Hand-over after the visit to a builder of arc-welding cells, who also sells cells for light handling.

They need a floor-standing, six-axis industrial robot arm with a hollow wrist. On their present arms the torch cable hangs outside, snags on fixtures and wears out.

**What it must do**
- Carry 12 kg at a reach of 1463 mm, from the base's upright axis to the wrist centre.
- Bear 22 N m on axes 4 and 5 and 9.8 N m on axis 6 from the tool.
- Lead a torch cable of up to 35 mm through the forearm and wrist to the tool.
- Turn at least 320° on its base. The elbow must travel at least 250°, so that the arm can flip over backwards.
- Reach 140°/s on axes 1 to 3 and 190°/s on the wrist axes.
- Repeat a position within ±0.1 mm.
- Hold its pose when power fails. If the control fails, axes 1 to 3 must still be unable to run on past their range.

**What it must fit**
- Floor: a steel pad of 340 x 340 mm with four M16 anchors on a 240 x 240 mm square. Plugs may overhang the pad.
- Torch mount: a 62 mm spigot, 6 mm long, six M4 screws on a 71 mm circle and a 4 mm dowel on the same circle.
- Their control cabinet stands apart. It feeds 220 V motors with 5.55 kW in all.
- Their hoist takes 130 kg.

**Surroundings**
Weld spatter, grinding dust and splashed water: IP54 for the arm. It works in shifts all year, and their own fitters service it.

**Business**
600 arms a year. It is a middle-priced product: cost matters, but a stopped cell costs them more than a somewhat dearer arm. Processes and suppliers are open.

**Design reasoning**

**What the load asks of each axis**

The worst pose for axis 2 (J2) is the arm stretched level. The payload alone gives 12 × 9.81 × 1.408 m = 166 N m. I estimate that the links add about 274, for 440 N m in all. J3 sees 95 N m from the payload and about 190 with the forearm. Weight puts no torque on J1, but its drive must swing about 66 kg m², of which the payload is 12 × 1.56² = 29. The tool's 22 N m on J5 equals 12 kg held 187 mm from its axis.

Every kilogram at the elbow adds 5.9 N m to J2. So the castings up to J2 may be iron, and those beyond it are aluminium.

**Links that add up to 1463 mm**

J2 stands 155 mm forward of J1 and 460 mm up. The upper arm is 600 mm. The wrist centre lies 683 mm along the forearm and 185 mm above J3, which is √(683² + 185²) = 708 mm away. Together: 155 + 600 + 708 = 1463 mm.

An elbow with J4 crossing J3 would be lower, but J3's reducer and motor would block the torch cable. With the offset of 185 mm, J3's barrel (71 mm radius) lies wholly below J4's drum (84 mm), and the cable runs straight in from behind.

I considered driving J3 by a rod from the turret. That takes 6.9 kg of motor and reducer off the elbow, 41 N m on J2, less what the rod and its bearings add. But a parallelogram has dead centres 180° apart, and the elbow needs 250°. The motor sits on the elbow.

A two-sided upper arm would resist twist better. Its second cheek would have to clear the J3 motor, which makes the elbow over 270 mm wide. I use one hollow arm on one side.

**Getting a cable through the wrist**

Wrist motors behind the elbow would need two turning tubes round the cable's conduit. With 3 mm walls and 3 mm gaps, a 54 mm conduit grows to 78 mm, more than the 72 mm bore of the J4 unit. Instead, both 200 W motors lie crosswise in the arch of a forked forearm, with a belt in each beam. They cost J3 about 10 N m.

J5's belt drives a reducer in one beam. J6's belt drives a cross shaft on the J5 axis, a mitre pair, a layshaft beside the cable and a spur pair round it. The cable has 50 mm in the conduit and 45 mm in the tool flange.

**Motors and reducers**

- **J1:** 2 kW, 3 × 32.54 = 97.6 to 1. The reducer is rated at 490 N m, which brings the stretched arm to 200°/s in about 0.5 s. The motor stands 104 mm off the axis, so the harness can rise through the middle.
- **J2:** 2 kW, 105 to 1. The motor gives 6.36 × 105 = 668 N m before losses. The reducer is rated at 412 N m, with 1029 for starts and stops. The stretched pose is 7 % over the rating.
- **J3:** 750 W, 126 to 1, rated at 245 N m against 190.
- **J4:** 400 W, 102 to 1, rated at 76 N m against little more than 22.
- **J5:** 200 W, 128 to 1, rated at 25 N m. The wrist's own 4 kg adds about 2 to the tool's 22.
- **J6:** 200 W, 105 to 1, rated at 25 N m against 9.8.

The motors add up to 5.55 kW. A balancer would relieve J2, but it adds mass and pivots to service. So J2 must get a larger reducer of about the same ratio, rated at 500 N m or more: the stretched arm asks 450 with its load furthest out, and the links' share is an estimate. Its seats in turret and upper arm, and the J2 stops close round it, have to be worked out anew.

J1 to J3 use cycloidal reducers, which stand the shocks. The wrist uses strain-wave units, with bores and flanges made to order. Every motor has a spring brake.

**Castings for 600 a year**

Die-casting tools don't pay at this volume, and welded boxes would need jigs and still the same machining. So the large pieces are sand-cast and milled.

The base is grey iron. The turret is ductile iron, because its lugs take the J2 stop's blow. Upper arm, elbow, forearm and wrist body are A356, aged to T6. The upper arm is a closed box with a 9 mm flat wall. Its outer wall thickens toward the elbow, and 20 mm of solid metal keep the hollow apart from the elbow's screw pocket. A pocket that ran on into the hollow would cut the box open. I estimate 50 MPa there, against about 60 for 500 million cycles; aluminium has no endless life. A factor of 1.2 is too little for a casting that drops the forearm if it cracks; the usual 2 allows 30 MPa.

With the arm upright, the forearm and its load are about 15 of the 35 kg m² that J1 swings, its motor and gears included. So J1's rated torque twists the upper arm by 490 × 15 / 35 = 210 N m. I estimate 210,000 / (2 × 4700 × 6) = 4 MPa of shear in the closed box, and 210,000 × 22 / 300,000 = 15 in the pocket's floor, just short of the screws. With 5 MPa of bending, the floor bears √(5² + 3 × 15²) = 26 MPa. But J1's reducer allows 1225 N m at starts and stops. That makes the shear 37.5 and the sum √(5² + 3 × 37.5²) = 65 MPa, before any notch, which misses the 30. So the floor must be made stronger, or the drive must limit J1's torque to what a stress calculation with the notches allows. The solid part costs about 0.16 kg, and 0.8 N m on J2, which its load above includes.

Spigots centre the J2 and J3 joints, and a dowel in a radial slot only sets the angle. Small flat metal pieces are laser-cut and most round ones turned. The J1 and J6 spur gears are hobbed and case-hardened.

**Ends of travel**

J1 turns ±180°, so a fixed stop would need no width at all. An 18 mm pin that swings between two steel seats lets the turret's dog pass the middle and holds it just beyond either end. J2 meets polyurethane blocks 2° past its range. J3 meets a rubber-sleeved screw head. J4 to J6 rely on the controller.

**Harness and sealing**

Twelve cables rise through J1's 54 mm tube; a loop in the base takes up the twist. Eight go on through the hollow upper arm, clamped where they enter and leave. The J2 loop has 550 mm free and needs 430. The wrist's leads, 5 mm thick, lie in the 6 mm gap round the conduit and part at couplers behind the drum, so the user's cable has the conduit to itself. Lip seals, O-rings and flat gaskets close most joints, and flange sealant the one between wrist body and J6 housing.

**Assembly and service**

The J1 reducer and turret go onto the base as one unit. Then come the J1 motor, the J2 drive, the upper arm, the elbow and the forearm, which is built with its wrist on the bench. The wrist belts are reached under the side covers and tensioned by slotted motor plates. To change J4's belt, the fitter frees the torch cable and parts the wrist's leads at their couplers and their earth bond at its tag. J4, J5 and J6 must then be zeroed again. Grease goes in and out through flush plugs. Either of two cells keeps the encoders' turn count while the other is changed.

**Check against the brief**

- **Payload and reach:** the reach is met. 12 kg there is met on J2's start-stop torque but missed on its continuous rating, by 7 % stretched level and by about 9 % with the load as far out as 22 N m allows. If that is the usual pose, the reducer's life shortens.
- **Wrist loads:** met on J4 and J6 by the reducers' rated torques. Not shown on J5: its 24 N m of 25 rests on my estimate of the wrist's weight. That weight and its centre must be worked out; if they bring J5 above 25, it needs a larger reducer.
- **Cable:** a 35 mm cable passes, as the narrowest bore is 45 mm. How far J5 may bend it is to be tested.
- **Travel:** met; J1 360°, J3 289°.
- **Speed:** met on axes 1 to 3, whose motors stay under their rated 3000 rpm at 140°/s. On the wrist to be tested: at 190°/s J5's motor turns at 190 × 128 / 6 = 4050 rpm, above its rating, and J4's and J6's pass 3000 too. The motors' maker must confirm these speeds and the torque left there, or the ratios must come down. The slowest top speeds are 155°/s (J3) and 215°/s (J5).
- **Repeatability:** to be tested. Play in J1's gears alone can give 0.2 / 78 / 32.54 × 1563 = 0.12 mm at the tool, or ±0.06.
- **Holding the pose:** to be tested. Every motor has a brake, and J2's must hold 450 / 105 = 4.3 N m.
- **Stops:** a full-speed blow is to be tested. It bends the J1 pin, and pin, seats, blocks or J3's screw are then changed.
- **Pad and torch mount:** met; the foot is 300 x 290 mm, with its anchor holes on 240 x 240. The flange has a 62 mm mouth, 6.5 deep, and six M4 threads and a 4 mm dowel hole on 71.
- **Supply:** met, 5.55 kW.
- **Mass:** to be tested; 126 kg is specified, as my sum of the links is about 125.5. That is still under 130, but it is to be confirmed on the scales. What J2 and the pocket floor gain must fit in the 4 kg left, together with the sling; if it doesn't, the iron castings must lose the rest.
- **IP54:** to be tested, and so is the harness's sleeve of coated fabric under weld spatter.
- **Shifts all year:** not shown; the lives of reducers, belts, bearings and moving cables must be worked out from the buyer's working cycle.
- **Cost:** not costed.

Two more weak spots: I estimate 1.9 mm of sag and a first mode near 8 Hz with the arm stretched. The thick places under the elbow's drum, round the upper arm's pocket, at the forearm's rear cover bosses and at the base's zero lug need a look in the first castings.

Two points are still open. The model below is drawn without them, and no arm may be released until they are in:
- J2's stronger reducer
- A stronger pocket floor in the upper arm, or the limit on J1's torque

design.py (build123d, millimetres) builds the pieces and their assembly, and ends with product, the parts list, where each made piece names the folder of its shop programs. Its other words: bodies: what moves as one, the first standing still; joins: how the copies of a body hold; joints: a tree, each at 0 in the pose drawn; stops: copies that meet at the end of a range; couples: gears, screws, belts and cables; followers: pushed along until they touch; cables: drawn only; order: each copy with the way it comes from, and how far; show: about six seconds of the product at work; stands: false if it is held, hung or bolted down; mounted: what a wall, door or bench holds; pushed: stays until it is moved on; yearly: how many are made in a year; spec: the ratings, loads, sizes and flows of such a product; drives: what moves each axis; tools: tool points with their payload. Part 1 of 5:

FILE: design.py
"""Six-axis hollow-wrist industrial robot: 12 kg payload, 1463 mm reach."""

import math
from functools import cache
from typing import NamedTuple

from build123d import *


X, Y, Z = Vector(1, 0, 0), Vector(0, 1, 0), Vector(0, 0, 1)
UP = (Align.CENTER, Align.CENTER, Align.MIN)
PITCH = {2.5: 0.45, 3: 0.5, 4: 0.7, 5: 0.8, 6: 1, 8: 1.25, 10: 1.5, 12: 1.75, 16: 2}  # ISO coarse threads
CLEAR = {2.5: 2.9, 3: 3.4, 4: 4.5, 5: 5.5, 6: 6.6, 8: 9, 10: 11}  # ISO 273 clearance holes
HEAD = {2.5: (4.5, 2), 3: (5.5, 2.5), 4: (7, 3), 5: (8.5, 4), 6: (10, 5), 8: (13, 6), 10: (16, 8), 12: (18, 10), 16: (24, 14)}  # ISO 4762 head and key
STOCK, LEAD, PLAY, TIGHT, GAP = 3, 0.5, 0.04, 0.01, 0.3  # machining stock, lead-in chamfer, play of a spigot, grip of a bearing, gap inside a bought unit
DRAFT = math.tan(math.radians(1.5))


def plane(at, way, across=None):
    """The plane through at that looks along way."""
    return Plane(at, x_dir=across or (Y if abs(way.X) > 0.9 else X), z_dir=way)


def polar(radius, angle):
    return radius * math.cos(math.radians(angle)), radius * math.sin(math.radians(angle))


def spots(at, way, places, across=None):
    """Places (u, v) on that plane, as points."""
    return [plane(at, way, across).from_local_coords(p) for p in places]


def ring(at, way, circle, count, start=0):
    """A bolt circle."""
    return spots(at, way, [polar(circle / 2, start + 360 * k / count) for k in range(count)])


def corners(u, v):
    return [(u, v), (-u, v), (-u, -v), (u, -v)]


def both_sides(half):
    """An outline from its half at positive v."""
    return half + [(u, -v, r) for u, v, r in half[::-1]]


class Holes(NamedTuple):
    """Drilled holes, from the points at against way. sink: (diameter, height) of a counterbore above them. point: the height of the drill's tip, in diameters."""
    way: Vector
    at: list
    d: float
    depth: float
    through: bool = True
    sink: tuple = ()
    point: float = 0.18


class Threads(NamedTuple):
    """Tapped holes. A blind one is drilled three pitches deeper."""
    way: Vector
    at: list
    d: float
    depth: float
    through: bool = False
    sink: tuple = ()
    fine: float = 0
    point: float = 0.18

    @property
    def pitch(self):
        return self.fine or PITCH[self.d]


class Seat(NamedTuple):
    """A round face or bore, with its floor at at and rise above it. cored: the cast hole in it. A fit is bored, and has a lead-in."""
    way: Vector
    at: tuple
    d: float
    rise: float
    cored: float = 0
    fit: bool = False


class Flat(NamedTuple):
    """A milled face at at; with a corner radius, a pocket."""
    way: Vector
    at: tuple
    length: float
    width: float
    rise: float = STOCK + 1
    radius: float = 0
    across: Vector = None


class Slot(NamedTuple):
    """A dowel's slot, with its floor at at and rise above it. It runs along across, toward the joint's axis, so the pilot centres and the dowel only clocks."""
    way: Vector
    at: tuple
    across: Vector
    dowel: float
    rise: float
    lead: float = LEAD

    @property
    def size(self):
        return self.dowel + 1, self.dowel + PLAY


class Clamp(NamedTuple):
    """Two like halves that cross screws draw shut on a slit rubber. u runs along the split and v across it."""
    quarter: list  # of the outline
    opening: tuple  # length, width, corner radius
    cross: tuple  # the cross screws: thread, length, u, and v of the seat under their heads
    feet: list  # the screws that hold it down
    foot_screw: float

    @property
    def rim(self):
        return both_sides(self.quarter + [(-u, v, r) for u, v, r in self.quarter[::-1]])


CLAMP_T, CABLE_GRIP, SLIT = 10, 0.5, 0.2  # clamps and their rubbers are of one thickness; a rubber's holes are so much smaller than their cables


def grease_port(way, at, wall):
    """A port for a flush taper plug, DIN 906 M10 x 1."""
    return Threads(way, [Vector(at)], PLUG[0], wall, True, fine=PLUG[1])


def witness(way, at, d=3):
    """A zero mark: the dimple that stands at the line of a zero plate, or at its twin across the joint, when the axis is at zero."""
    return Holes(way, [Vector(at)], d, 1, False, point=0.3)


def dowel_drill(seat):
    """The drilled hole that is reamed to that seat."""
    return Holes(seat.way, [Vector(seat.at) + seat.way * seat.rise], seat.d - 0.2, seat.rise)


PLUG, SMALL_PLUG = (10, 1, 8), (8, 1, 8)  # thread, pitch, length

# ---- Axes
J2_X, J2_Z, UPPER_ARM, RISE, FOREARM, HAND = 155, 460, 600, 185, 683, 100
LEAN, TILT = 27.5, 4
RANGES = {"J1": (-180, 180), "J2": (-90, 125), "J3": (-84, 205), "J4": (-170, 170), "J5": (-150, 116), "J6": (-360, 360)}
WORLD = Location()
ARM = Location((J2_X, 0, J2_Z), (0, -LEAN, 0))
ELBOW = ARM * Location((0, 0, UPPER_ARM), (0, LEAN - TILT, 0))
FORE = ELBOW * Pos(0, 0, RISE)
WRIST = FORE * Pos(FOREARM, 0, 0)


# ---- Servo motors: the flange lies on z = 0 and the shaft points to +z
class Motor(NamedTuple):
    frame: float
    length: float
    flange: float
    pilot: float
    circle: float
    screw: float
    shaft: float
    reach: float
    shoulder: float
    key: tuple  # width and height, length, depth in the shaft
    cap: tuple  # encoder cap: diameter, height
    box: tuple = ()  # terminal box: height, width, from, to


MOTOR_2000 = Motor(130, 180, 12, 110, 145, 8, 22, 57, 10, (6, 32, 3.5), (70, 38), (33, 50, 60, 133))
MOTOR_750 = Motor(80, 122, 8, 70, 90, 6, 19, 35, 5, (6, 22, 3.5), (62, 24))
MOTOR_400 = Motor(60, 98, 7, 50, 70, 5, 14, 30, 10, (5, 16, 3), (48, 18))
MOTOR_200 = Motor(60, 84, 7, 50, 70, 5, 11, 25, 5.2, (4, 14, 2.5), (48, 18))
MOTOR_RINGS = {m: m.pilot + 2 for m in (MOTOR_2000, MOTOR_750)}  # O-rings of the motors that close a grease room
PILOT_HEIGHT, KEYWAY_PLAY, END_SCREW = 3, 0.3, 6


# ---- Cycloidal reducers of J2 and J3: the case seats on z = 0 and the output looks to +z
class Cycloid(NamedTuple):
    d: float
    flange: float
    circle: float
    screw: float
    pilot: float
    pilot_length: float
    rear: float
    rear_length: float
    output: float
    bolts: list
    bolt: float
    dowel: tuple
    gear: float
    motor: Motor
    motor_at: float


CYCLOID_NOSE, CYCLOID_FACE, CYCLOID_SCREWS, GEAR_NOSE, INPUT_WEB = 34, 42, 16, 38, 7
J2_BOLTS = [polar(r, a + step * k) for a in (90, 210, 330) for r, step, row in ((47, 18, (-1.5, -0.5, 0.5, 1.5)), (33, 26, (-1, 0, 1))) for k in row]
J3_BOLTS = [polar(31, a + 21 * k) for a in (30, 150, 270) for k in range(-2, 3)]
RV42 = Cycloid(159, 14, 148, 6, 136, 8, 120, 24, 118, J2_BOLTS, 8, (0, -42), 34, MOTOR_2000, -34)
RV25 = Cycloid(133, 10, 123, 5, 113, 8, 104, 20, 94, J3_BOLTS, 6, (0, 31), 30, MOTOR_750, -38)
CORD, GROOVE = 1.5, (2, 1.15)  # O-rings and their grooves: squeezed 23 %
OUTPUT_RINGS = {RV42.d: 44, RV25.d: 40}  # they lie inside the output screws
DOWEL, DOWEL_PROUD = (8, 16), 5  # it clocks the J1 carrier and each output, and stands less proud than an output's pilot is long
PRESSURE_T, PRESSURE_RINGS = 3, {RV42.d: (50, 108), RV25.d: (43, 73)}  # a steel ring spreads the output screws' load on the arm

# ---- Base
FOOT = (300, 290, 20)
FOOT_OUTLINE = both_sides([(150, 131, 5), (136, 145, 5), (82, 145, 8), (62, 139, 8), (-62, 139, 8), (-82, 145, 8), (-136, 145, 5), (-150, 131, 5)])
FOOT_PAD, FOOT_RELIEF, ANCHORS = 84, 5, 240
BASE_LOW = both_sides([(136, 68, 22), (86, 123, 22), (-48, 123, 40), (-104, 97, 16)])
BASE_HIGH = both_sides([(117, 50, 22), (68, 105, 22), (-52, 105, 40), (-99, 85, 16)])
BASE_TOP, BASE_WALL, BASE_CEILING, BASE_BORE, J1_Z = 237, 8, 221, 86, 240
BOX_X, BOX_Z, BOX_WINDOW = -122, (66, 218), (152, 120)  # the connector box
BOX_MID = sum(BOX_Z) / 2
BOX_FLANGE, BOX_ROOM = 15, 184  # its jambs are cored out to this width behind the flange that takes the plate's screws
BOX_LOW, BOX_HIGH = [both_sides([(-44, front, 2), (BOX_X - STOCK, rear, 4)]) for front, rear in ((118, 99), (105.5, 98))]  # its sides run out of the column's
NOSE_LUG = [(158, 122, 24), (196, 128, 40), (212, 149, 47), (BASE_TOP, 148, 46)]  # z, front, half width
NOSE_Z, NOSE_EAR, NOSE_EAR_AT = 234, (24, 9, 244), (135, 41)  # its face lies 6 under the heads of the J1 case screws; an ear: length, width, top
ZERO_LUG, ZERO_BLOCK_X, ZERO_BLOCK, ZERO_BLOCK_HOLES = (-88, -93, 247), 141, (14, 72, 6), 56
ZERO_PLATE, ZERO_HOLE = (24, 16, 2), 4.1  # each fits its screw closely, and its rear end lies against a milled shoulder
# The stop of J1 is a pin that swings in a slot of the nose, between two steel seats. The turret's dog tips it over, and is held 2 degrees past 180 either way.
STOP_PIN, STOP_PIVOT, STOP_SLOT, PIVOT_PIN = (18, 10, 68), (123.5, 0, 216), (19, 30, 202), (8, 45, 1.5)  # pin: diameter, below and above the pivot; slot: width, length, floor; its pivot: diameter, length, wall
PIVOT_GRIP = 0.08  # the pivot is a slotted spring pin, 8.5 when free, which its hole closes
STOP_SWING, STOP_SEAT, STOP_CRADLE, SEAT_SCREW_Y = 26.5, (15, 36, 12), 20, 28  # a seat: from and to along y, thickness; the hollow in it that the pin lies in
STOP_PAD = [(188, 118, 28), (196, 92, 26), (BASE_CEILING + 1, 91, 27)]  # the wall is thickened behind the slot: z, rear, half width
# J1 reducer, size 50C: the carrier's face lies on z = 0
J1_D, J1_FLANGE, J1_PILOT, J1_CARRIER, J1_BORE, J1_HEIGHT, J1_HUB = 222, (10, 24), 182, 170, 66, 62, (104, 52, 76)
J1_CASE_CIRCLE, J1_CARRIER_CIRCLE, J1_GEAR_CIRCLE, J1_TUBE_CIRCLE, J1_GEAR_BORE, J1_RATIO = 204, 125, 88, 72, 74, 32.54
J1_MODULE, J1_TEETH, J1_GEAR_WIDTH, J1_PINION_WIDTH, BACKLASH = 2, (26, 78), 16, 24, 0.05
J1_MOTOR_Y, J1_MOTOR_Z = J1_MODULE * sum(J1_TEETH) / 2, 368
J1_TUBE, J1_TUBE_FLANGE, J1_TUBE_COLLAR, J1_SEAL = (54, 60, 117), (80, 4), 12, (60, 80, 8)
# The harness: diameters of each axis' power and encoder cable, and their holes in the plug that closes the turret's deck
CABLE_D = {"J1": (9, 5), "J2": (9, 5), "J3": (7, 5), "J4": (5, 5), "J5": (5, 5), "J6": (5, 5)}
PLUG_HOLES = {joint: [polar(r, a) for a in angles] for joint, (r, *angles) in zip(CABLE_D,
    ((19, 90, 135), (19, 0, 45), (19, 270, 315), (19, 225, 180), (7.5, 45, 135), (7.5, 315, 225)))}
PLUG_SLIT_TURN = 33  # the slits of the inner holes pass between the outer ones
# Each hole is slit to the rim, so the harness is laid in with its plugs on. The clamp closes the rubber from 61 to 58, flush with its own top, and stands on a gasket
HARNESS_PLUG, PLUG_CLAMP = 61, Clamp([(48, 22, 6), (27.5, 22, 3), (14.5, 35, 20)], (58, 58, 29), (4, 30, 35, 22), corners(42, 16), 4)
BUNDLE_D, TRUNK_D, BOND_D = 20, 25, 3  # the eight cables of the arm in their sleeve, all twelve, and an earth bond
FOOT_PADS = [Flat(-Z, (x, y, 0), FOOT_PAD + 4, FOOT_PAD + 4, STOCK + 1) for x, y in corners((FOOT[0] - FOOT_PAD) / 2, (FOOT[1] - FOOT_PAD) / 2)]
ANCHOR_HOLES = Holes(-Z, spots((0, 0, 0), -Z, corners(ANCHORS / 2, ANCHORS / 2)), 18, FOOT[2])  # for M16 anchors
FOOT_DOWELS = [Seat(-Z, (s * 104, -134, FOOT[2]), DOWEL[0], FOOT[2]) for s in (-1, 1)]  # 8 H7: they put the robot back in its place
REBATE, FLOOR_T, FLOOR_GASKET = (4, 8), 2, 11  # the floor plate lies in a rebate: width outside the wall, depth; its gasket's width
DRAIN_AT, DRAIN = (-70, 60), (8, 11, 0.8, 3)  # a one-way drain in the floor plate: hole, flange, its lip above and below
FLOOR_SCREWS = [(x, s * y) for x, y in ((135, 36), (58, 122), (-22, 122), (-103, 50)) for s in (-1, 1)]
FLOOR_THREADS = Threads(-Z, [Vector(x, y, REBATE[1]) for x, y in FLOOR_SCREWS], 4, 8)
J1_CARRIER_HOLES = Holes(Z, ring((0, 0, J1_Z), Z, J1_CARRIER_CIRCLE, 9), CLEAR[10], J1_Z - BASE_CEILING)
J1_CARRIER_SPOTS = [Seat(-Z, (p.X, p.Y, BASE_CEILING + 2), 20, 4) for p in J1_CARRIER_HOLES.at]
J1_BOSS_FACE = Seat(Z, (0, 0, J1_Z + 2), J1_PILOT + 6, STOCK + 1, BASE_BORE)
J1_CARRIER_SEAT = Seat(Z, (0, 0, J1_Z), J1_CARRIER, 2, BASE_BORE, True)
J1_DOWEL_AT = (-J1_CARRIER_CIRCLE / 2, 0)  # between two screws: the carrier seats only with its grease passage over the base's
J1_DOWEL_SLOT = Slot(Z, (*J1_DOWEL_AT, J1_Z - DOWEL_PROUD - 1), X, DOWEL[0], DOWEL_PROUD + 1)
NOSE_FACE = Flat(Z, (132, 0, NOSE_Z), 60, ZERO_BLOCK[1] + 4, NOSE_EAR[2] - NOSE_Z + 1, 8)
STOP_POCKET = Flat(Z, (*STOP_PIVOT[:2], STOP_SLOT[2]), *STOP_SLOT[:2], NOSE_Z - STOP_SLOT[2], 8)
SEAT_POCKET = STOP_POCKET._replace(at=(*STOP_PIVOT[:2], NOSE_Z - STOP_SEAT[2]), width=2 * STOP_SEAT[1], rise=STOP_SEAT[2])
SEAT_THREADS = Threads(Z, [Vector(SEAT_POCKET.at) + Y * (s * SEAT_SCREW_Y) for s in (1, -1)], 4, 10)
PIVOT_HOLE = Holes(X, [Vector(NOSE_LUG[-2][1], *STOP_PIVOT[1:])], PIVOT_PIN[0], PIVOT_PIN[1] + 5, False)  # blind, so that the base's room stays closed; the pivot is drawn with an extractor
NOSE_THREADS = Threads(Z, [Vector(ZERO_BLOCK_X, s * ZERO_BLOCK_HOLES / 2, NOSE_Z) for s in (-1, 1)], 6, 12)
J1_ZERO_FACE, J1_ZERO_THREAD = Flat(Z, Vector(ZERO_LUG) + X * 2, ZERO_PLATE[0] + 4, 30), Threads(Z, [Vector(ZERO_LUG)], 4, 8)
# J1's grease goes in through the base and the carrier, rises through the reducer and the gears, and leaves by the turret's deck
J1_GREASE_AT, GREASE_WAY, GREASE_RING, J1_INLET_Y, J1_INLET_Z = polar(J1_CARRIER_CIRCLE / 2, 100), 5, 9, 105.5, (BASE_CEILING + BASE_TOP) / 2
J1_INLET = Threads(Y, [Vector(J1_GREASE_AT[0], J1_INLET_Y, J1_INLET_Z)], PLUG[0], PLUG[2] + 2, fine=PLUG[1])
J1_GREASE_WAYS = [Holes(Y, J1_INLET.at, GREASE_WAY, J1_INLET_Y - J1_GREASE_AT[1] + 4, False), Holes(Z, [Vector(*J1_GREASE_AT, J1_Z)], GREASE_WAY, J1_Z - J1_INLET_Z, False)]
BOX_FACE = Flat(-X, (BOX_X, 0, BOX_MID), 204, 156)
PLATE, PLATE_CORNER, GASKET, GASKET_SQUEEZE = (186, 148, 12), 12, 1.5, 0.25  # connector plate: width, height, thickness
GASKET_GAP = GASKET - GASKET_SQUEEZE
BASE_EARTH = Threads(-Z, [Vector(-76, 30, BASE_CEILING)], 4, 8)
PLATE_HOLES = corners(85, 66) + corners(85, 22)
BOX_THREADS = Threads(-X, spots((BOX_X, 0, BOX_MID), -X, PLATE_HOLES), 5, 9)
# On the connector plate
# Power comes in by a size 16B housing and the encoders by a size 10B, so that neither plug fits the other's place
CONNECTORS, CONNECTOR_LENGTHS, CONNECTOR = [(0, 10), (-52, 20)], (113, 93), (44, 28, 5)  # width, height, flange
CONNECTOR_CUTS, CONNECTOR_HOLES = [(35, length - 27) for length in CONNECTOR_LENGTHS], [corners(16, length / 2 - 5) for length in CONNECTOR_LENGTHS]
CONNECTOR_Z, CONNECTOR_INSERT = PLATE[2] + GASKET_GAP, 20  # each stands on its own flat gasket
RELEASE_SOCKET, SOCKET = (-63, -40), (16, 1.5, 15, 20, 4)  # thread, pitch, tail, flange
EARTH_POINT, EARTH_TAG = (-26, -42), (4.3, 8.5, 0.8, 18.3)  # tag: hole, diameter, thickness, reach
POST_POINT, POST = (-26, 49), (10, 2, 32.5)  # it carries the clip of the harness: diameter, wall, length
CELLS, CELL, HOLDER, HOLDER_FLOOR, HOLDER_HOLES = [(42, 26), (62, 26)], (14.5, 50), (17, 57, 17), (1.5, 4.7), [(0, -15), (0, 15)]
BOARD_AT, BOARD, BOARD_HOLES, STANDOFF = (50, -32), (44, 48, 1.6), corners(18, 20), 8
BOARD_PLUGS, PLUG_PITCH, PLUG_HEIGHT = [(-8, -18), (8, -18), (0, 18)], 2.5, 7  # from the two cells, and to the encoders

# ---- Turret
SKIRT_Z, TURRET_PARTING, DRUM_TOP, DECK_TOP, TURRET_CEILING = J1_Z + J1_FLANGE[1], 324, 358, 366, 341
TURRET_PROFILE = [(0, SKIRT_Z - STOCK), (J1_D - 2, SKIRT_Z - STOCK), (J1_D + 1, 316), (238, TURRET_PARTING), (236, DRUM_TOP - 4), (228, DRUM_TOP),
    (204, DRUM_TOP), (180, DECK_TOP), (0, DECK_TOP)]
TURRET_ROOM, PINION_ROOM, PINION_FLOOR, MOTOR_PAD = J1_PILOT - 2 * STOCK, 68, 296, 136
J2_SEAT_Y, UPRIGHT_Y, GUSSET_Y = -62, (-60, -30), 10
J2_MOTOR_Y = J2_SEAT_Y - RV42.motor_at
UPRIGHT = [(84, 280, 4), (181, 331, 10), (196, 368, 16), (198, 384, 10), (240, 416, 26), (240, 545, 34), (104, 545, 40), (44, 496, 22), (30, 345, 4), (84, 345, 4)]
GUSSET = [(96, 286, 3), (180, 332, 10), (194, 366, 12), (190, 386, 4), (100, 386, 4)]
GUSSET_POCKET = [(122, 318, 4), (171, 342, 6), (180, 372, 4), (122, 372, 4)]
SCOOP = (70, UPRIGHT_Y[0], 314, 7)  # the drum is scooped out under the arm's end: x, y, z, wall
UPSTAND, UPSTAND_Y = [(-88, 350, 2), (-14, 350, 2), (-14, 393, 4), (-66, 393, 8), (-88, 368, 8)], (-55, -43)
SIDE_PAD_Y, SIDE_PADS, SIDE_PAD_Z = -125, (-38, 38), 309  # takes the bracket of the welding cable
TAIL_LUGS, TAIL_LUG = [(213, 138), (130, 182)], (28, 338)  # angle and reach
DECK_RIB = (304, 6)  # angle, width
J1_DOG = (134, 16)  # at the turret's back: reach, width
# The stop of J3 is the head of a cap screw in a sleeve of hard rubber, which a dog on the upper arm meets. It bears the drive's torque; after a blow at speed it is changed
STOP_SCREW, SLEEVE, STOP_Y = 12, (22, 2.25), -68  # sleeve: diameter, wall
BUFFER, BUFFER_SCREW, BUFFER_LUG = (40, 30, 22), (8, 29, 12), (22, 34, 20)  # length, width, height; its screw: thread, from the struck end, grip
STOP_RADIUS, J2_DOG, STOP_CLEAR = 100, (60, 82, 30, 23), 2  # the dog is a sector: from, to, width, height; it meets a block so many degrees beyond the range
J2_STOPS = [(edge - end - math.copysign(STOP_CLEAR, end), -math.copysign(1, end)) for edge, end in zip(J2_DOG[1::-1], RANGES["J2"])]  # angle, and the sense of the blow
BUFFER_PLANES = [plane(spots((J2_X, UPRIGHT_Y[0], J2_Z), -Y, [polar(STOP_RADIUS, angle)])[0], -Y, X.rotate(Axis.Y, -angle - 90 * sense)) for angle, sense in J2_STOPS]
BRACKET_AT, BRACKET, BRACKET_T, BRACKET_HOLES = (-55, UPSTAND_Y[0] + 2, 376), (28, 8, 27, 58, 54, 28), 3, 16  # width, below and above the screws, reach, head
BRACKET_CLIP = (7, 32)  # the screw of its clip: across, and along the reach
J2_ZERO = (160, -48, 549)
LOOP_CLIP_THREAD = Threads(Z, [Vector(70, -40, 526)], 5, 10, sink=(16, 3))  # the clip from which the harness loops to the arm
SKIRT_FACE = Seat(-Z, (0, 0, SKIRT_Z), J1_D + 6, STOCK + 1, TURRET_ROOM)
J1_CASE_SEAT = Seat(-Z, (0, 0, J1_Z + J1_HEIGHT + 2), J1_PILOT, J1_HEIGHT + 2 - J1_FLANGE[1], TURRET_ROOM - 4, True)
J1_CASE_THREADS = Threads(-Z, ring((0, 0, SKIRT_Z), -Z, J1_CASE_CIRCLE, 8, 22.5), 10, 19)
J1_MOTOR_FACE = Seat(Z, (0, J1_MOTOR_Y, J1_MOTOR_Z), 184, STOCK + 1, PINION_ROOM - 8)
J1_MOTOR_SEAT = Seat(Z, (0, J1_MOTOR_Y, J1_MOTOR_Z - 5), MOTOR_2000.pilot, 5, PINION_ROOM - 8, True)
J1_MOTOR_THREADS = Threads(Z, ring((0, J1_MOTOR_Y, J1_MOTOR_Z), Z, MOTOR_2000.circle, 4, 45), MOTOR_2000.screw, 15)
J1_TUBE_HOLE, DECK_HOLE, DECK_LIP_Z = 65, 52, 361  # a lip over the cable tube carries the harness plug
PLUG_PLANE = Plane((0, 0, J1_MOTOR_Z), x_dir=(*polar(1, 20), 0))  # the clamp's ears are turned away from the upright, for the cutter
PLUG_FACES = [Seat(Z, PLUG_PLANE.origin, 76, STOCK + 1, DECK_HOLE), Flat(Z, PLUG_PLANE.origin, 104, 52, radius=10.5, across=PLUG_PLANE.x_dir)]
PLUG_THREADS = Threads(Z, [PLUG_PLANE.from_local_coords(at) for at in PLUG_CLAMP.feet], PLUG_CLAMP.foot_screw, 11)
TURRET_EARTH = Threads(Z, [Vector(-77, -34, DECK_TOP)], 4, 8)
J1_OUTLET = grease_port(Z, (-76, 14, DECK_TOP), DECK_TOP - TURRET_CEILING)
J2_OUTLET = grease_port(Z, (J2_X - 28, -44, UPRIGHT[5][1]), 34)
J1_WITNESS = witness(Vector(*polar(1, 237.5)), (*polar(J1_D / 2 - 0.8, 237.5), SKIRT_Z + 5))
# Three M10 eyes to DIN 580 stand round the centre of gravity, for a three-leg sling to one hook
LUG_EYES = Threads(Z, [Vector(*polar(reach - 10, angle), DRUM_TOP - 3) for angle, reach in TAIL_LUGS], 10, DRUM_TOP - 3 - TAIL_LUG[1], True, (30, 4))
TOP_EYE = Threads(Z, [Vector(208, sum(UPRIGHT_Y) / 2, UPRIGHT[5][1] - 2)], 10, 18, sink=(32, 3))
GUSSET_HOLE = Holes(Z, [Vector(150, -8, GUSSET[-1][1])], CLEAR[8], 76)  # it takes a screw of the fixture
J1_SEAL_FACE = Seat(-Z, (0, 0, TURRET_CEILING + 2), J1_SEAL[1] + 12, 4, J1_TUBE_HOLE - 2)
J1_SEAL_SEAT = Seat(-Z, (0, 0, TURRET_CEILING + J1_SEAL[2] + 3), J1_SEAL[1], J1_SEAL[2] + 1, J1_TUBE_HOLE - 2, True)
J2_FACE = Seat(-Y, (J2_X, J2_SEAT_Y, J2_Z), RV42.d + 9, STOCK + 1, RV42.rear)
J2_CASE_SEAT = Seat(-Y, (J2_X, J2_SEAT_Y + RV42.pilot_length + 1, J2_Z), RV42.pilot, RV42.pilot_length + 1, RV42.rear, True)
J2_CASE_THREADS = Threads(-Y, ring((J2_X, J2_SEAT_Y, J2_Z), -Y, RV42.circle, CYCLOID_SCREWS, 11.25), RV42.screw, 13)
J2_STOP_THREADS = Threads(-Y, [at.from_local_coords((BUFFER_SCREW[1], 0)) for at in BUFFER_PLANES], BUFFER_SCREW[0], 15)
BRACKET_FACE = Flat(-Y, (BRACKET_AT[0], BRACKET_AT[1], BRACKET_AT[2] + 10), 46, 38, 4, 8)
BRACKET_THREADS = Threads(-Y, spots(BRACKET_AT, -Y, [(-BRACKET_HOLES / 2, 0), (BRACKET_HOLES / 2, 0)]), 5, UPSTAND_Y[1] - BRACKET_AT[1], True)
SIDE_THREADS = Threads(-Y, [Vector(x, SIDE_PAD_Y, SIDE_PAD_Z) for x in SIDE_PADS], 8, 12)
J2_MOTOR_FACE = Flat(Y, (J2_X, J2_MOTOR_Y, J2_Z), MOTOR_PAD + 2, MOTOR_PAD + 2)
J2_MOTOR_SEAT = Seat(Y, (J2_X, J2_MOTOR_Y - 10, J2_Z), MOTOR_2000.pilot, 10, MOTOR_2000.pilot - 2 * STOCK, True)
J2_MOTOR_THREADS = Threads(Y, ring((J2_X, J2_MOTOR_Y, J2_Z), Y, MOTOR_2000.circle, 4, 45), MOTOR_2000.screw, 15)
J2_ZERO_FACE, J2_ZERO_THREAD = Flat(Z, Vector(J2_ZERO) - Y, 34, ZERO_PLATE[0] + 2), Threads(Z, [Vector(J2_ZERO)], 4, 8)

# ---- Upper arm: z runs from J2 to J3
ARM_FACE, ARM_WIDEST, ARM_CREST, ARM_WALL, POCKET_FLOOR = -86, -104, -186, 9, -126
ARM_ROWS = [(0, 80, 58), (45, 73, 48), (100, 65, 34), (190, 55, 24), (285, 49, 18), (430, 48, 9), (495, 51, 8), (545, 58, 16), (UPPER_ARM, 68, 27)]  # z; half width at its widest, at the crest
ARM_LEVELS = [(ARM_WIDEST, 0), (-114, 0.035), (-128, 0.18), (-146, 0.43), (-166, 0.715), (ARM_CREST, 1)]  # y, share of the way to the crest's width
ARM_BOW = [(-95, -140), (-30, -162), (30, -177), (90, -183), (280, -182), (440, -173), (520, -164), (595, -154), (680, -126)]  # z, y of the outer face
# The outer wall thickens inward toward the elbow. The room ends 20 short of the elbow's pocket, so that the box stays closed where the forearm's swing twists it
ARM_ROOM = [(80, 61, 28, -176), (190, 48, 22, -176), (285, 42, 17, -175), (430, 41, 10, -167), (455, 43, 11, -164), (485, 44, 9, -150),
    (528, 46, 12, -145)]  # z, half widths, y
DOG_PAD, DOG_PAD_T = [(15, 60, 4), (80, 60, 4), (80, 122, 4), (15, 122, 8)], 16  # behind the dog of J2, it joins the shoulder's floor and the side wall
SHOULDER_POCKET = [(-58, -58, 57), (58, -58, 57), (58, 14, 30), (22, 76, 8), (-22, 76, 8), (-58, 14, 30)]
ELBOW_POCKET = [(-27, 548, 12), (27, 548, 12), (40, 596, 60), (38, 645, 36), (-38, 645, 36), (-40, 596, 60)]
HARNESS_HOLES, HARNESS_HOLE = [Vector(0, ARM_FACE, 175), Vector(8, ARM_FACE, 470)], 41  # the upper one lies forward, clear of the drum cover with J3 folded back
# Where the harness enters the arm and where it leaves, a clamp squeezes a slit grommet on it, so that each of its two loops keeps its own length
HARNESS_CLAMP, CABLE_GROMMET = Clamp([(27, 18, 3), (13, 18, 2), (13, 34, 6)], (26, 26, 13), (4, 25, 20, 18), [(0, 28), (0, -28)], 4), (27, 19, 33, 2.2)  # grommet: groove, bore, flange, lip
HARNESS_THREADS = Threads(Y, [p for at in HARNESS_HOLES for p in spots(at, Y, HARNESS_CLAMP.feet, Z)], HARNESS_CLAMP.foot_screw, ARM_WALL, True)
ARM_EARTH = Threads(Y, [Vector(-22, ARM_FACE, HARNESS_HOLES[0].Z + 44)], 4, ARM_WALL, True)
J3_SEAT_Y, J3_STOP, J3_DOG, J3_CLEAR = STOP_Y, (79, 42), (75, 13, 15), 14.5  # stop: radius, angle; the dog is an arc: radius, width, height
J3_DOG_ENDS = [J3_STOP[1] + end + math.copysign(J3_CLEAR, end) for end in RANGES["J3"]]
J2_OUT_Y, J3_OUT_Y = J2_SEAT_Y - CYCLOID_FACE, J3_SEAT_Y - CYCLOID_FACE
J3_ZERO, J3_CAP, J3_CAP_CIRCLE = (69, -102, UPPER_ARM), (42, 8, 22, 7), 32  # cap: diameter, height, spigot and its length
J2_RECESS, J3_RECESS = [Seat(Y, (0, y + 6, z), unit.pilot + 4, ARM_FACE - y - 5) for y, z, unit in ((J2_OUT_Y, 0, RV42), (J3_OUT_Y, UPPER_ARM, RV25))]
J2_OUT_SEAT, J3_OUT_SEAT = [Seat(Y, (0, y, z), unit.output, 6, 0, True) for y, z, unit in ((J2_OUT_Y, 0, RV42), (J3_OUT_Y, UPPER_ARM, RV25))]
J2_FLOOR, J3_FLOOR = Seat(-Y, (0, POCKET_FLOOR, 0), 109, STOCK), Seat(-Y, (0, POCKET_FLOOR, UPPER_ARM), 74, STOCK)
J2_BOLT_HOLES = Holes(Y, spots((0, J2_OUT_Y, 0), -Y, J2_BOLTS), CLEAR[RV42.bolt], J2_OUT_Y - POCKET_FLOOR)
J3_BOLT_HOLES = Holes(Y, spots((0, J3_OUT_Y, UPPER_ARM), -Y, J3_BOLTS), CLEAR[RV25.bolt], J3_OUT_Y - POCKET_FLOOR)
ARM_SLOTS = [Slot(Y, spots((0, y - DOWEL_PROUD - 1, z), -Y, [unit.dowel])[0], Z, DOWEL[0], DOWEL_PROUD + 1)
    for y, z, unit in ((J2_OUT_Y, 0, RV42), (J3_OUT_Y, UPPER_ARM, RV25))]
J2_INLET, J2_WITNESS = grease_port(-Y, (0, POCKET_FLOOR, 0), J2_OUT_Y - POCKET_FLOOR), witness(Y, (J2_ZERO[0] - J2_X, ARM_FACE, 87))
J3_CAP_SEAT = Seat(-Y, (0, J3_OUT_Y + 1, UPPER_ARM), J3_CAP[2], J3_OUT_Y + 1 - POCKET_FLOOR, 0, True)
J3_CAP_THREADS = Threads(-Y, ring((0, POCKET_FLOOR, UPPER_ARM), -Y, J3_CAP_CIRCLE, 6, 30), 3, 7)
CLAMP_THREADS = [Threads(-Y, [Vector(x, y, z)], d, 11, True) for x, y, z,
    d in ((0, -184, 95, 6), (1, -174, 436, 6), (-15, -184, 101, 4), (-4, -183, 275, 4), (-3, -173, 451, 4))]
NOTCHES = [(54, 50, 18), (42, 548, 13)]  # in the front flank: x of the back, z, width. They run out at the crest to leave the mould
GUARD_THREADS = Threads(-Y, [Vector(x + 4, POCKET_FLOOR, z) for x, z, _ in NOTCHES], 4, 8)
DRAIN_HOLES = Holes(Y, [Vector(x, ARM_FACE, z) for x, _, z in (CLAMP_THREADS[0].at[0], CLAMP_THREADS[1].at[0], (-7, 0, 507), (7, 0, 507))], CLEAR[6], ARM_WALL)  # they take the fixture's screws
J3_ZERO_FACE, J3_ZERO_THREAD = Flat(X, Vector(J3_ZERO) + Y, 36, ZERO_PLATE[0] + 2, across=Z), Threads(X, [Vector(J3_ZERO)], 4, 5.5)

# ---- Elbow: x runs forward from J3, z up to J4
BARREL_D, BARREL_END, BARREL_ROOM, J3_MOTOR_Y = 142, 8, 126, J3_SEAT_Y - RV25.motor_at
WEB = [(20, -40, 3), (66, -36, 6), (90, -18, 4), (116, 34, 150), (168, 88, 120), (207, 110, 4), (207, 150, 3), (201, 150, 2), (200, 114, 14), (126, 111, 40),
    (96, 146, 3), (67, 146, 3), (67, 80, 14), (20, 62, 3)]
WEB_Y, WEB_WALL = 8, 8
CHANNEL = [(70, -15, 4), (140, -9, 3), (230, 102, 3), (134, 102, 5), (142, 52, 30), (62, 40, 6), (73, 10, 40)]
CHANNEL_RIBS = [[(68, -24, 1), (84, -19, 1), (100, 20, 1), (66, 20, 1)], -31, 5]
WEB_POCKETS = [[(78, 4, 3), (92, 6, 3), (106, 42, 3), (92, 44, 3)], [(72, 40, 2), (80, 26, 2), (86, 48, 2), (76, 56, 2)],
    [(60, 90, 2), (68, 90, 2), (78, 110, 8), (70, 128, 2), (60, 128, 2)], [(44, 76, 1), (50, 68, 2), (68, 64, 2), (70, 72, 2), (62, 82, 1)]]
WEB_BEAD, BEAD_HEIGHT = [(89, -16, 1), (115, 34.5, 150), (167.5, 89, 120), (196, 105, 1), (194, 108.5, 1), (165, 92, 124), (111.5, 37, 154), (85.5, -14, 1)], 2
GROMMET_AT, GROMMET, GROMMET_HOLE, GROMMET_RIM = (104, 82), (56, 50, 16), 44, (68, 62, 4)  # the bush sits on a raised rim: its root, top and height
SHELF, SHELF_Y, SHELF_Z = (-73, 40), 26, (58, 72)
DRUM_X, DRUM_D, DRUM_ROOM, BULKHEAD = (66, 208), (168, 158), (150, 147), (110, 122)
DRUM_PAD, J4_MARK, SPARE_STOP = (76, 116, 44, RISE + 92), (10, 14, 83), (58, -57, -54)
LOBE_R, LOBE_X, LOBE_WALL, J4_MOTOR_ANGLE = 52, 96, 9, -24  # the belt case
COVER_Y, COVER_T, COVER_POSTS = 56, 3, [(96, 44), (154, 86)]
COVER_AT, COVER_SLOPE, COVER_KNEE, COVER_FRONT, COVER_SKIRT = (101, 18), 36, 26, 136, 32  # its corner; the front wall's slope, the skirt's angle to it, their lengths
COVER_BACK = [(113, 100), (70, 58)]
CLIP_POST, CLIP_SLOPE = (-29, 66, 64.5), 30


# ---- Toothed belts: pitch, the belt's teeth, the pulleys' teeth
class Belt(NamedTuple):
    pitch: float
    teeth: int
    small: int
    large: int

    @property
    def radii(self):
        return [n * self.pitch / (2 * math.pi) for n in (self.small, self.large)]

    @property
    def span(self):
        """The distance between the pulleys."""
        (r1, r2), span = self.radii, self.pitch * self.teeth / 2
        for _ in range(20):
            a = math.asin((r1 - r2) / span)
            span = (self.pitch * self.teeth - r1 * (math.pi + 2 * a) - r2 * (math.pi - 2 * a)) / (2 * math.cos(a))
        return span


J4_BELT, J5_BELT, J6_BELT = Belt(5, 93, 30, 60), Belt(3, 231, 25, 64), Belt(3, 255, 25, 25)
# HTD teeth: the land inside the pitch line and the belt's back outside it; the groove's width, depth, flare and tip radius
HTD = {3: (0.381, 0.8, 1.82, 1.28, 15, 0.3), 5: (0.572, 1.1, 3.12, 2.16, 6, 0.48)}
BELT_WIDTH, PULLEY_HUB, PULLEY_FLANGE, PULLEY_FACE = 9, 7.5, 1.2, 10.3
BELT_ON_PULLEY = PULLEY_HUB + PULLEY_FLANGE + PULLEY_FACE / 2
J4_MOTOR = (polar(J4_BELT.span, J4_MOTOR_ANGLE)[0], RISE + polar(J4_BELT.span, J4_MOTOR_ANGLE)[1])
J4_RADIAL = Vector(0, *polar(1, J4_MOTOR_ANGLE))
PLATE_T, PLATE_SLOTS, J4_SLOT, WRIST_SLOT = 5, corners(39, 10), 4, 6  # slotted motor plates
MOTOR_PLATE = both_sides([(48, 13, 4), (30, 30, 4), (-30, 30, 4), (-48, 13, 4)])
# J4 reducer, a thin-section large-bore strain wave unit: its fixed ring seats on z = 0
J4_RING, J4_BODY, J4_OUT, J4_SPIGOT, J4_PILOT, J4_HUB, J4_BORE, J4_WAVE = (142, 40), 118, 58, 110, 96, (90, -18), 72, 98
J4_OUT_CIRCLE, J4_FIXED_CIRCLE, J4_PULLEY_CIRCLE, J4_RATIO = 128, 108, 83, 51
J4_PULLEY, J4_TUBE, J4_TUBE_PILOT, J4_TUBE_FLANGE = (34, 12), (66, 70, 138), 74, (92, 3)
J4_TUBE_SCREWS = [polar(42, 90 + a) for a in (67.5, 142.5, -142.5, -67.5)]  # they leave room for the conduit's window, and let it fit one way only
J4_SEAL, J4_SEAL_Z = (J4_TUBE[1], 85, 8), J4_OUT + 5  # in the output's nose, on the guide tube: it closes the belt case. The gap at the collar leads only to the sealed unit
# The drum cover carries the guide tube, and so the seal's track. It lies metal to metal on the elbow, in a pilot that is bored with the reducer's seat
DRUM_COVER_T, DRUM_PILOT, DRUM_LIP, DRUM_CORD_INSET = 6, (145, 137, 4), (14, 5), 9  # pilot: outside, inside, height; the elbow's lip: width, thickness
# The user's cable has the conduit to itself. The wrist's leads lie in the gap between it and the guide tube, which they enter by a window in its flange
CONDUIT, CONDUIT_SPIGOT, CONDUIT_WINDOW = (50, 54, 12, 181), 4, (20, 35)  # bore, outside, length behind and before the flange's face; window: width, degrees each way
# The wrist's leads part from the harness at four moulded in-line couplers, in a clamp on the drum cover
COUPLERS_AT, COUPLER_LEAN, COUPLER_ROW, COUPLER_CLAMP = (100, -61), 48, (-33, -11, 11, 33), (86, 11.5, 0.5)  # a half: length, height, and its gap to the split
COUPLER_SCREWS, COUPLER_BODY, LEAD_PLUG, LEAD_SOCKET = (-22, 22), 13, (15, 40), (15, 40, 12)  # nut and length of each; the socket's mouth stands so far from the clamp
J3_FACE = Seat(-Y, (0, J3_SEAT_Y, 0), RV25.d + 7, STOCK + 1, RV25.rear)
J3_CASE_SEAT = Seat(-Y, (0, J3_SEAT_Y + RV25.pilot_length + 1, 0), RV25.pilot, RV25.pilot_length + 1, RV25.rear, True)
J3_CASE_THREADS = Threads(-Y, ring((0, J3_SEAT_Y, 0), -Y, RV25.circle, CYCLOID_SCREWS, 11.25), RV25.screw, 12)
J3_STOP_THREAD = Threads(-Y, spots((0, J3_SEAT_Y, 0), -Y, [polar(*J3_STOP)]), STOP_SCREW, 23, sink=(SLEEVE[0] + 1, 4))
SPARE_THREAD = Threads(-Y, [Vector(SPARE_STOP)], STOP_SCREW, 12, True, (SLEEVE[0] + 1, 14))  # a stop here would cut J3's range, so it lies under the dog and keeps a spare sleeve
J3_OUTLET, J3_WITNESS = grease_port(-X, (-69.5, -53, 0), 17), witness(-Y, (73, J3_SEAT_Y, 0))
J4_WITNESS, ELBOW_EARTH = witness(-Y, (DRUM_X[1] - 6, -J4_MARK[2], RISE)), Threads(Z, [Vector(28, 10, SHELF_Z[1])], 4, 7)
GROMMET_FACE = Seat(-Y, (GROMMET_AT[0], J3_SEAT_Y - 2, GROMMET_AT[1]), GROMMET_RIM[0], 4, GROMMET_HOLE - 2)
GROMMET_SEAT = Seat(-Y, Vector(GROMMET_FACE.at) + Y * (GROMMET[2] + 1), GROMMET[1], GROMMET[2] + 1, GROMMET_HOLE - 2, True)
J3_MOTOR_FACE = Seat(Y, (0, J3_MOTOR_Y, 0), BARREL_ROOM - 10, STOCK + 1, MOTOR_750.pilot - 2 * STOCK)
J3_MOTOR_SEAT = Seat(Y, (0, J3_MOTOR_Y - 17, 0), MOTOR_750.pilot, 17, MOTOR_750.pilot - 2 * STOCK, True)
J3_MOTOR_THREADS = Threads(Y, ring((0, J3_MOTOR_Y, 0), Y, MOTOR_750.circle, 4, 45), MOTOR_750.screw, 10)
POST_THREADS = Threads(Y, [Vector(x, COVER_Y - COVER_T, z) for x, z in COVER_POSTS], 4, 9, sink=(20, 5))
CLIP_THREAD = Threads(Y, [Vector(CLIP_POST)], 5, 10, sink=(20, 4))
SHELF_FACE = Flat(Z, (-30, -21, SHELF_Z[1]), 90, 100)
SHELF_THREADS = Threads(Z, spots((-50, -21, SHELF_Z[1]), Z, corners(12, 32)), 5, 10)  # the accessory face: 4 x M5, 10 deep
J4_FACE = Seat(X, (BULKHEAD[1], 0, RISE), J4_BODY + 6, STOCK + 1, J4_PILOT - 2 * STOCK)
J4_SEAT = Seat(X, (BULKHEAD[0] - 1, 0, RISE), J4_PILOT, BULKHEAD[1] - BULKHEAD[0] + 1, J4_PILOT - 2 * STOCK, True)
J4_FIXED_HOLES = Holes(-X, ring((BULKHEAD[0] + 1, 0, RISE), -X, J4_FIXED_CIRCLE, 12), CLEAR[5], BULKHEAD[1] - BULKHEAD[0] - 1, sink=(10, 3))
LOBE_FACE = Flat(X, Vector(LOBE_X, *J4_MOTOR) + J4_RADIAL * 11, 86, 112, radius=10.5, across=J4_RADIAL)
TIP_ROOMS = [Seat(X, at, 10, 3) for at in ring((LOBE_X - 2, *J4_MOTOR), X, MOTOR_400.circle, 4, 45 + J4_MOTOR_ANGLE)]  # under the J4 motor's screws
J4_PLATE_THREADS = Threads(X, spots((LOBE_X, *J4_MOTOR), X, [(v, u) for u, v in PLATE_SLOTS], J4_RADIAL), 4, 8, True)
DRUM_SEAT = Seat(-X, (DRUM_X[0] + DRUM_LIP[1] + 1, 0, RISE), DRUM_PILOT[0], DRUM_LIP[1] + 1, DRUM_D[0] - 2 * DRUM_LIP[0] - 4, True)
DRUM_FACE = Flat(-X, (DRUM_X[0], 38, RISE - 7), 248, 188)

DRUM_SCREWS = [polar(DRUM_D[0] / 2 - LOBE_WALL / 2, J4_MOTOR_ANGLE + a) for a in (80, 130, 180, 230, 280)] + [(J4_MOTOR[0] + u, J4_MOTOR[1] - RISE + v)
    for u, v in (polar(LOBE_R - LOBE_WALL / 2, J4_MOTOR_ANGLE + a) for a in (-70, 0, 70))]
DRUM_THREADS = Threads(-X, spots((DRUM_X[0], 0, RISE), X, DRUM_SCREWS), 4, 10)

# ---- Forearm: x runs along J4, from J3
NECK_X, NECK_D, COLLAR_X, COLLAR_D = BULKHEAD[1] + J4_OUT, 141, (DRUM_X[1] + 2, DRUM_X[1] + 12), 156
BEAM = [(264, -21, 12), (350, -28, 80), (420, -16, 200), (545, -14, 300), (660, -48, 30), (675, -56, 12), (740, -56, 52), (740, 52, 53), (440, 82, 500),
    (312, 90, 22), (245, 50, 14)]
BEAM_Y, RIM, BEAM_FLOOR, BEAM_PAD, FORK, SLOT_Y, SLOT_X = 86, 4.5, 65, 69, 60, 57, 448
HAUNCH = [(COLLAR_X[1] - 2, 0, 71), (384, 20, 41)]  # x, z, radius
KEEL, KEEL_Y = [(COLLAR_X[1] - 4, -62, 2), (280, -42, 200), (340, -28, 2), (340, -8, 2), (COLLAR_X[1] - 4, -30, 2)], 43  # the rib under the haunch
TROUGH = [(NECK_X - 2 * STOCK, 0, 50), (222, 0, 52), (253, -16.5, 35.5), (298, -21, 31), (SLOT_X + 50, -25, 33)]  # the way of the torch cable
NECK_ROOM = [(NECK_X + 19, 0, 49), (NECK_X + 27, 0, 63), (226, 0, 63), (248, 3, 58), (253, 3, 54)]  # the wrist's leads swing in it, round the conduit
TROUGH_LIP = both_sides([(350, 30, 2), (296, 30, 30), (264, 14, 18)])  # its opening in the underside
FORK_SLOT = both_sides([(800, FORK, 5), (602, FORK, 8), (590, SLOT_Y, 8), (SLOT_X, SLOT_Y, 36)])
FORK_BEVEL, NOSE_NOTCH = 4.5, (27, 7, 1, 74)  # on the slot's upper edge; a notch in each nose: angle from the axis, width, depth, and how far out it runs
SKIN, MOTOR_Z, MOTOR_WINDOW = 4.5, 46.5, (67, 63)
PLUG_WINDOW, MOTOR_PLUG = (44, 44, 6), (13, 14, 16)  # behind each motor, under the other cover: length, height, offset; a plug: diameter, height, reach
# A clamp on the arch's rear wall seals and holds the wrist's leads, straight before their gap round the conduit
LEAD_AT, LEAD_WALL, LEAD_CLAMP = (256, 0, 33), 12, Clamp([(29.5, 12, 5)], (32, 12, 4), (3, 20, 19.5, 12), corners(25, 4.5), 3)
LEAD_RUBBER, LEAD_ROW = (32.5, 13.5, 4), [(-12, 5), (-5.5, 5), (0, BOND_D), (5.5, 5), (12, 5)]  # the rubber when free; place and diameter of each lead
J5_MOTOR_X, J6_MOTOR_X = [FOREARM - math.sqrt(belt.span ** 2 - MOTOR_Z ** 2) for belt in (J5_BELT, J6_BELT)]
LID_HEIGHT, LID_BEVEL, LID_EDGE, LID_WALL, LID_SEAT, LID_BOSS = 18, 16, 2.5, 3.5, 4, 11
BEAM_BOSS, RIM_ROOT = (11, 9.5), 4  # a beam's screw boss at its root and its end; the bevel at the rim's root, along which the melt feeds the bosses
LID_SCREWS = [(299, 75), (469, 73), (578, 62.5), (655, 55), (734.5, 0), (643, -37), (529, -10), (399, -14), (271, -14)]
# J5 reducer, strain wave unit 20: its flange seats on z = 0
J5_FLANGE, J5_BODY, J5_OUT, J5_PILOT, J5_HUB, J5_SPIGOT = (90, 8), (70, 20), (52, 25), (20, 5), (30, -14), 14
J5_CASE_CIRCLE, J5_OUT_CIRCLE, J5_PULLEY_CIRCLE, J5_RATIO, J5_PULLEY_WIDTH = 80, 30, 22, 50, 11
FORK_BEARING, FORK_BEARING_Y = (60, 78, 10), 62
# A retainer is a steel plate that laps over an outer ring, held by keeper screws: its bore, its outside and the screws' circle
RETAINER_T, FORK_RETAINER, LAY_RETAINER = 1.5, (73, 84, 86), (18.6, 22.6, 31)
NECK_FACE = Seat(-X, (NECK_X, 0, 0), NECK_D + 5, STOCK + 1, 98)
GATE_FLAT = Flat(Y, (NECK_X + 14, NECK_D / 2 - 1, 0), 28, 30)  # where the sprue stood
NECK_SEAT = Seat(-X, (NECK_X + 4, 0, 0), J4_SPIGOT, 4, 98, True)
NECK_THREADS = Threads(-X, ring((NECK_X, 0, 0), -X, J4_OUT_CIRCLE, 12), 5, 14)
BEAM_FACE_Y = BEAM_Y - GASKET_GAP
BEAM_FACES = {s: Flat(s * Y, (493, s * BEAM_FACE_Y, 15), 502, 152) for s in (-1, 1)}
LID_THREADS = {s: Threads(s * Y, [Vector(x, s * BEAM_FACE_Y, z) for x, z in LID_SCREWS], 4, 9) for s in (-1, 1)}
MOTOR_X = {-1: J5_MOTOR_X, 1: J6_MOTOR_X}
PLATE_FACES = {s: Flat(s * Y, (x, s * BEAM_PAD, MOTOR_Z), 104, 42, STOCK + 1, 6) for s, x in MOTOR_X.items()}
PLATE_THREADS = {s: Threads(s * Y, spots((x, s * BEAM_PAD, MOTOR_Z), s * Y, PLATE_SLOTS), 4, BEAM_PAD - FORK, True) for s, x in MOTOR_X.items()}
VENT_HOLES = {s: Holes(s * Y, [Vector(x, s * BEAM_FLOOR, z) for x, z in ((282, 34), (282, 56), (MOTOR_X[-s] + s * 12, 18.5))], CLEAR[6], BEAM_FLOOR - FORK)
    for s in (-1, 1)}  # under the covers; they take the fixture's screws
NECK_BORE, LEAD_FACE = Seat(-X, (NECK_X + 24, 0, 0), 106, 20, 96), Seat(-X, (LEAD_AT[0], 0, 0), 105, STOCK + 3, 30)
LEAD_WINDOW = Flat(-X, Vector(LEAD_AT) + X * (LEAD_WALL + 1), 30, 17, LEAD_WALL + 1, 8.2)  # it passes the motors' plugs
LEAD_THREADS = Threads(-X, spots(LEAD_AT, -X, LEAD_CLAMP.feet), LEAD_CLAMP.foot_screw, 7)
FOREARM_EARTH = Threads(-Y, [Vector(292, -BEAM_FLOOR, 28)], 4, BEAM_FLOOR - FORK, True)
FOREARM_WITNESSES = [witness(-Y, (sum(COLLAR_X) / 2, -J4_MARK[2], 0)), witness(X, (BEAM[6][0] + 0.5, FORK + 3, 0), 2)]  # of J4, and of J5
J5_FACE = Seat(-Y, (FOREARM, -BEAM_PAD, 0), J5_FLANGE[0] + 1.5, STOCK + 1, J5_BODY[0] - 2 * STOCK)
J5_SEAT = Seat(-Y, (FOREARM, 1 - FORK, 0), J5_BODY[0], BEAM_PAD - FORK + 1, J5_BODY[0] - 2 * STOCK, True)
J5_CASE_THREADS = Threads(-Y, ring((FOREARM, -BEAM_PAD, 0), -Y, J5_CASE_CIRCLE, 8, 22.5), 4, BEAM_PAD - FORK, True)
FORK_FACE = Seat(Y, (FOREARM, FORK_BEARING_Y + FORK_BEARING[2], 0), J5_FLANGE[0] + 1.5, STOCK + 1, J5_BODY[0] - 2 * STOCK)
FORK_LIP = Seat(Y, (FOREARM, FORK - 1, 0), FORK_BEARING[1] - 5, 14, J5_BODY[0] - 2 * STOCK)
FORK_SEAT = Seat(Y, (FOREARM, FORK_BEARING_Y, 0), FORK_BEARING[1] - 2 * TIGHT, FORK_BEARING[2], FORK_BEARING[1] - 5, True)
FORK_KEEPERS = Threads(Y, ring(FORK_FACE.at, Y, FORK_RETAINER[2], 3, 60), 3, 7.5, sink=(12, STOCK + 1))

# ---- Wrist: the origin is the wrist centre, x runs to the flange
WRIST_FRONT, WRIST_Y, CHEEK, SQUARE, CORNER_D, PASSAGE = 54, 58, 25, 112, 138, 50
WRIST_OUTLINE = both_sides([(WRIST_FRONT + STOCK, 57, 0.5), (41, 56, 5), (28, 44, 14), (-42, 35, 34)])
# Scallops that run out to the rear: diameter, places, x of the floor, length. One lies in each corner, and one levels the shoulder for each plug of the spur gears
WRIST_SCALLOPS = [(15, corners(48, 50), 40, 34), (30, [(0, 58.5), (0, -58.5)], 35, 18)]
J6_MODULE, J6_TEETH, J6_RATIO, J6_GEAR_X, J6_PINION_X = 0.8, (24, 84), 30, (44, 50), (43, 51)
LAY_Y, GEAR_FLOOR = J6_MODULE * sum(J6_TEETH) / 2, 40
MITRE_MODULE, MITRE_TEETH, MITRE_FACE, MITRE_BACK, MITRE_HUB, MITRE_BORE, MITRE_PIN = 1, 18, 4, 19, 14, 8, (2.5, 12, 15)  # pin: diameter, length, place
LAY_BEARING, CROSS_BEARING = (10, 22, 6), (12, 24, 6)  # 6900 and 6901
LAY_BEARING_X, CROSS_BEARING_Y = GEAR_FLOOR - 2 * LAY_BEARING[2], LAY_Y + MITRE_BACK
TRUNNION_END, TRUNNION_PILOT, TRUNNION_CIRCLE, MITRE_ROOM = CROSS_BEARING_Y + 2 * CROSS_BEARING[2], 42, 50, (21, 31)  # the mitre gears' room: diameter, floor
# The mitre gears' room is closed by an O-ring on each side of the trunnion's window and by a lip seal on the cross shaft. The nose is stepped down,
# so that its ring passes the window untouched
TRUNNION_NOSE, TRUNNION_BOSS, CROSS_SEAL = (40, 25.5, 31.5), (32, TRUNNION_END + 7), (14, CROSS_BEARING[1], 5)  # nose: diameter, from, to; boss: diameter, to
TRUNNION_RINGS = [(TRUNNION_NOSE[0], sum(TRUNNION_NOSE[1:]) / 2), (TRUNNION_PILOT, WRIST_Y - 2.3)]
CIRCLIP = (25.2, 1.2, 1.3, 2.6, 4.4, 5.2, 2)  # DIN 472 24 x 1.2, over the cross bearings: groove, thickness, the groove's width, back, lug, gap, plier holes
TRUNNION_DOWEL, FLANGE_DOWEL = (4, 12, 4), (3, 8, 3)  # they let the trunnion's window and the flange's mark stand one way only: diameter, length, proud
J5_OUT_Y, J5_HEADS_Y = J5_OUT[1] - BEAM_PAD, -32
# J6 reducer, a thin-section large-bore strain wave unit, with z along the wrist's x
J6_BODY, J6_REAR, J6_FLANGE, J6_OUT, J6_HUB, J6_SPIGOT, J6_BORE = 98, 52, (84, 89), (78, 88), 64, 52, 49
J6_CASE_CIRCLE, J6_OUT_CIRCLE, J6_GEAR_CIRCLE, HOUSING_CIRCLE, HOUSING_FOOT = 104, 54.5, 58, 124, 6
HOUSING_PILOT, RING_PILOT = 103, (88, 2)  # the housing's spigot in the wrist body, and the seal ring's in the reducer
J6_SEAL, REAR_SEAL, SEAL_RING, J6_TUBE = (80, 90, 5), (48, 58, 4), (92, 97, 96), (45, 48, 33)  # the ring: x of its screws' seats, of its nose and of its face; the flange's tube: bore, outside, rear end
J6_BODY_RING, J6_FACE_RING = 78, 92  # where the O-ring lies on the reducer's body; the bore of the one on its face
FLANGE_D, FLANGE_MOUTH, FLANGE_FLOOR, TOOL_CIRCLE = 87, 62, 93.5, 71
HOUSING_SCREWS = [polar(HOUSING_CIRCLE / 2, a + k * 11) for a in (45, 135, 225, 315) for k in (-1, 0, 1)]
WRIST_SIDES = {s: Flat(s * Y, (8, s * WRIST_Y, 0), 104, 120, STOCK + 3) for s in (-1, 1)}
J5_RECESS = Seat(-Y, (0, J5_OUT_Y - 3, 0), J5_BODY[0] + 3, WRIST_Y + J5_OUT_Y - 2)
J5_OUT_FACE = Seat(-Y, (0, J5_OUT_Y, 0), J5_OUT[0] + 1, 3)
J5_OUT_SEAT = Seat(-Y, (0, J5_HEADS_Y, 0), J5_PILOT[0], J5_HEADS_Y - J5_OUT_Y, 0, True)
J5_OUT_HOLES = Holes(-Y, ring((0, J5_OUT_Y, 0), -Y, J5_OUT_CIRCLE, 6), CLEAR[5], -CHEEK - J5_OUT_Y)
TRUNNION_SEAT = Seat(Y, (0, TRUNNION_NOSE[2] + 0.5, 0), TRUNNION_PILOT, WRIST_Y - TRUNNION_NOSE[2] - 0.5, 0, True)
TRUNNION_NOSE_SEAT = Seat(Y, (0, CHEEK - 12, 0), TRUNNION_NOSE[0], TRUNNION_SEAT.at[1] - CHEEK + 12, 0, True)
J5_HEADS_SEAT = Seat(Y, (0, J5_HEADS_Y, 0), TRUNNION_NOSE[0] - 0.4, 22)
TRUNNION_SLOT = Slot(Y, (-TRUNNION_CIRCLE / 2 - 0.5, WRIST_Y - TRUNNION_DOWEL[2] - 1, 0), X, TRUNNION_DOWEL[0], TRUNNION_DOWEL[2] + 1)
# The mitre gears and the spur gears each have a grease inlet below and an outlet above, closed by flush plugs to DIN 906 M8 x 1
WRIST_WAY, MITRE_PORT, SPUR_PORT, SPUR_WAY_Z = 4, (0, LAY_Y, 40.4), (27, 0, 43.3), 33
WRIST_PORTS = [Threads(Z * s, [Vector(x, y, s * face)], SMALL_PLUG[0], SMALL_PLUG[2] + 2, fine=SMALL_PLUG[1]) for x, y, face in (MITRE_PORT, SPUR_PORT) for s in (-1, 1)]
MITRE_WAYS = [Holes(port.way, port.at, WRIST_WAY, MITRE_PORT[2] - TRUNNION_PILOT / 2) for port in WRIST_PORTS[:2]]
SPUR_WAYS = Holes(X, [Vector(GEAR_FLOOR, 0, s * SPUR_WAY_Z) for s in (-1, 1)], WRIST_WAY, GEAR_FLOOR - SPUR_PORT[0], False)
TRUNNION_THREADS = Threads(Y, ring((0, WRIST_Y, 0), Y, TRUNNION_CIRCLE, 4, 45), 4, 11)
WRIST_FACE = Flat(X, (WRIST_FRONT, 0, 0), 128, 120)
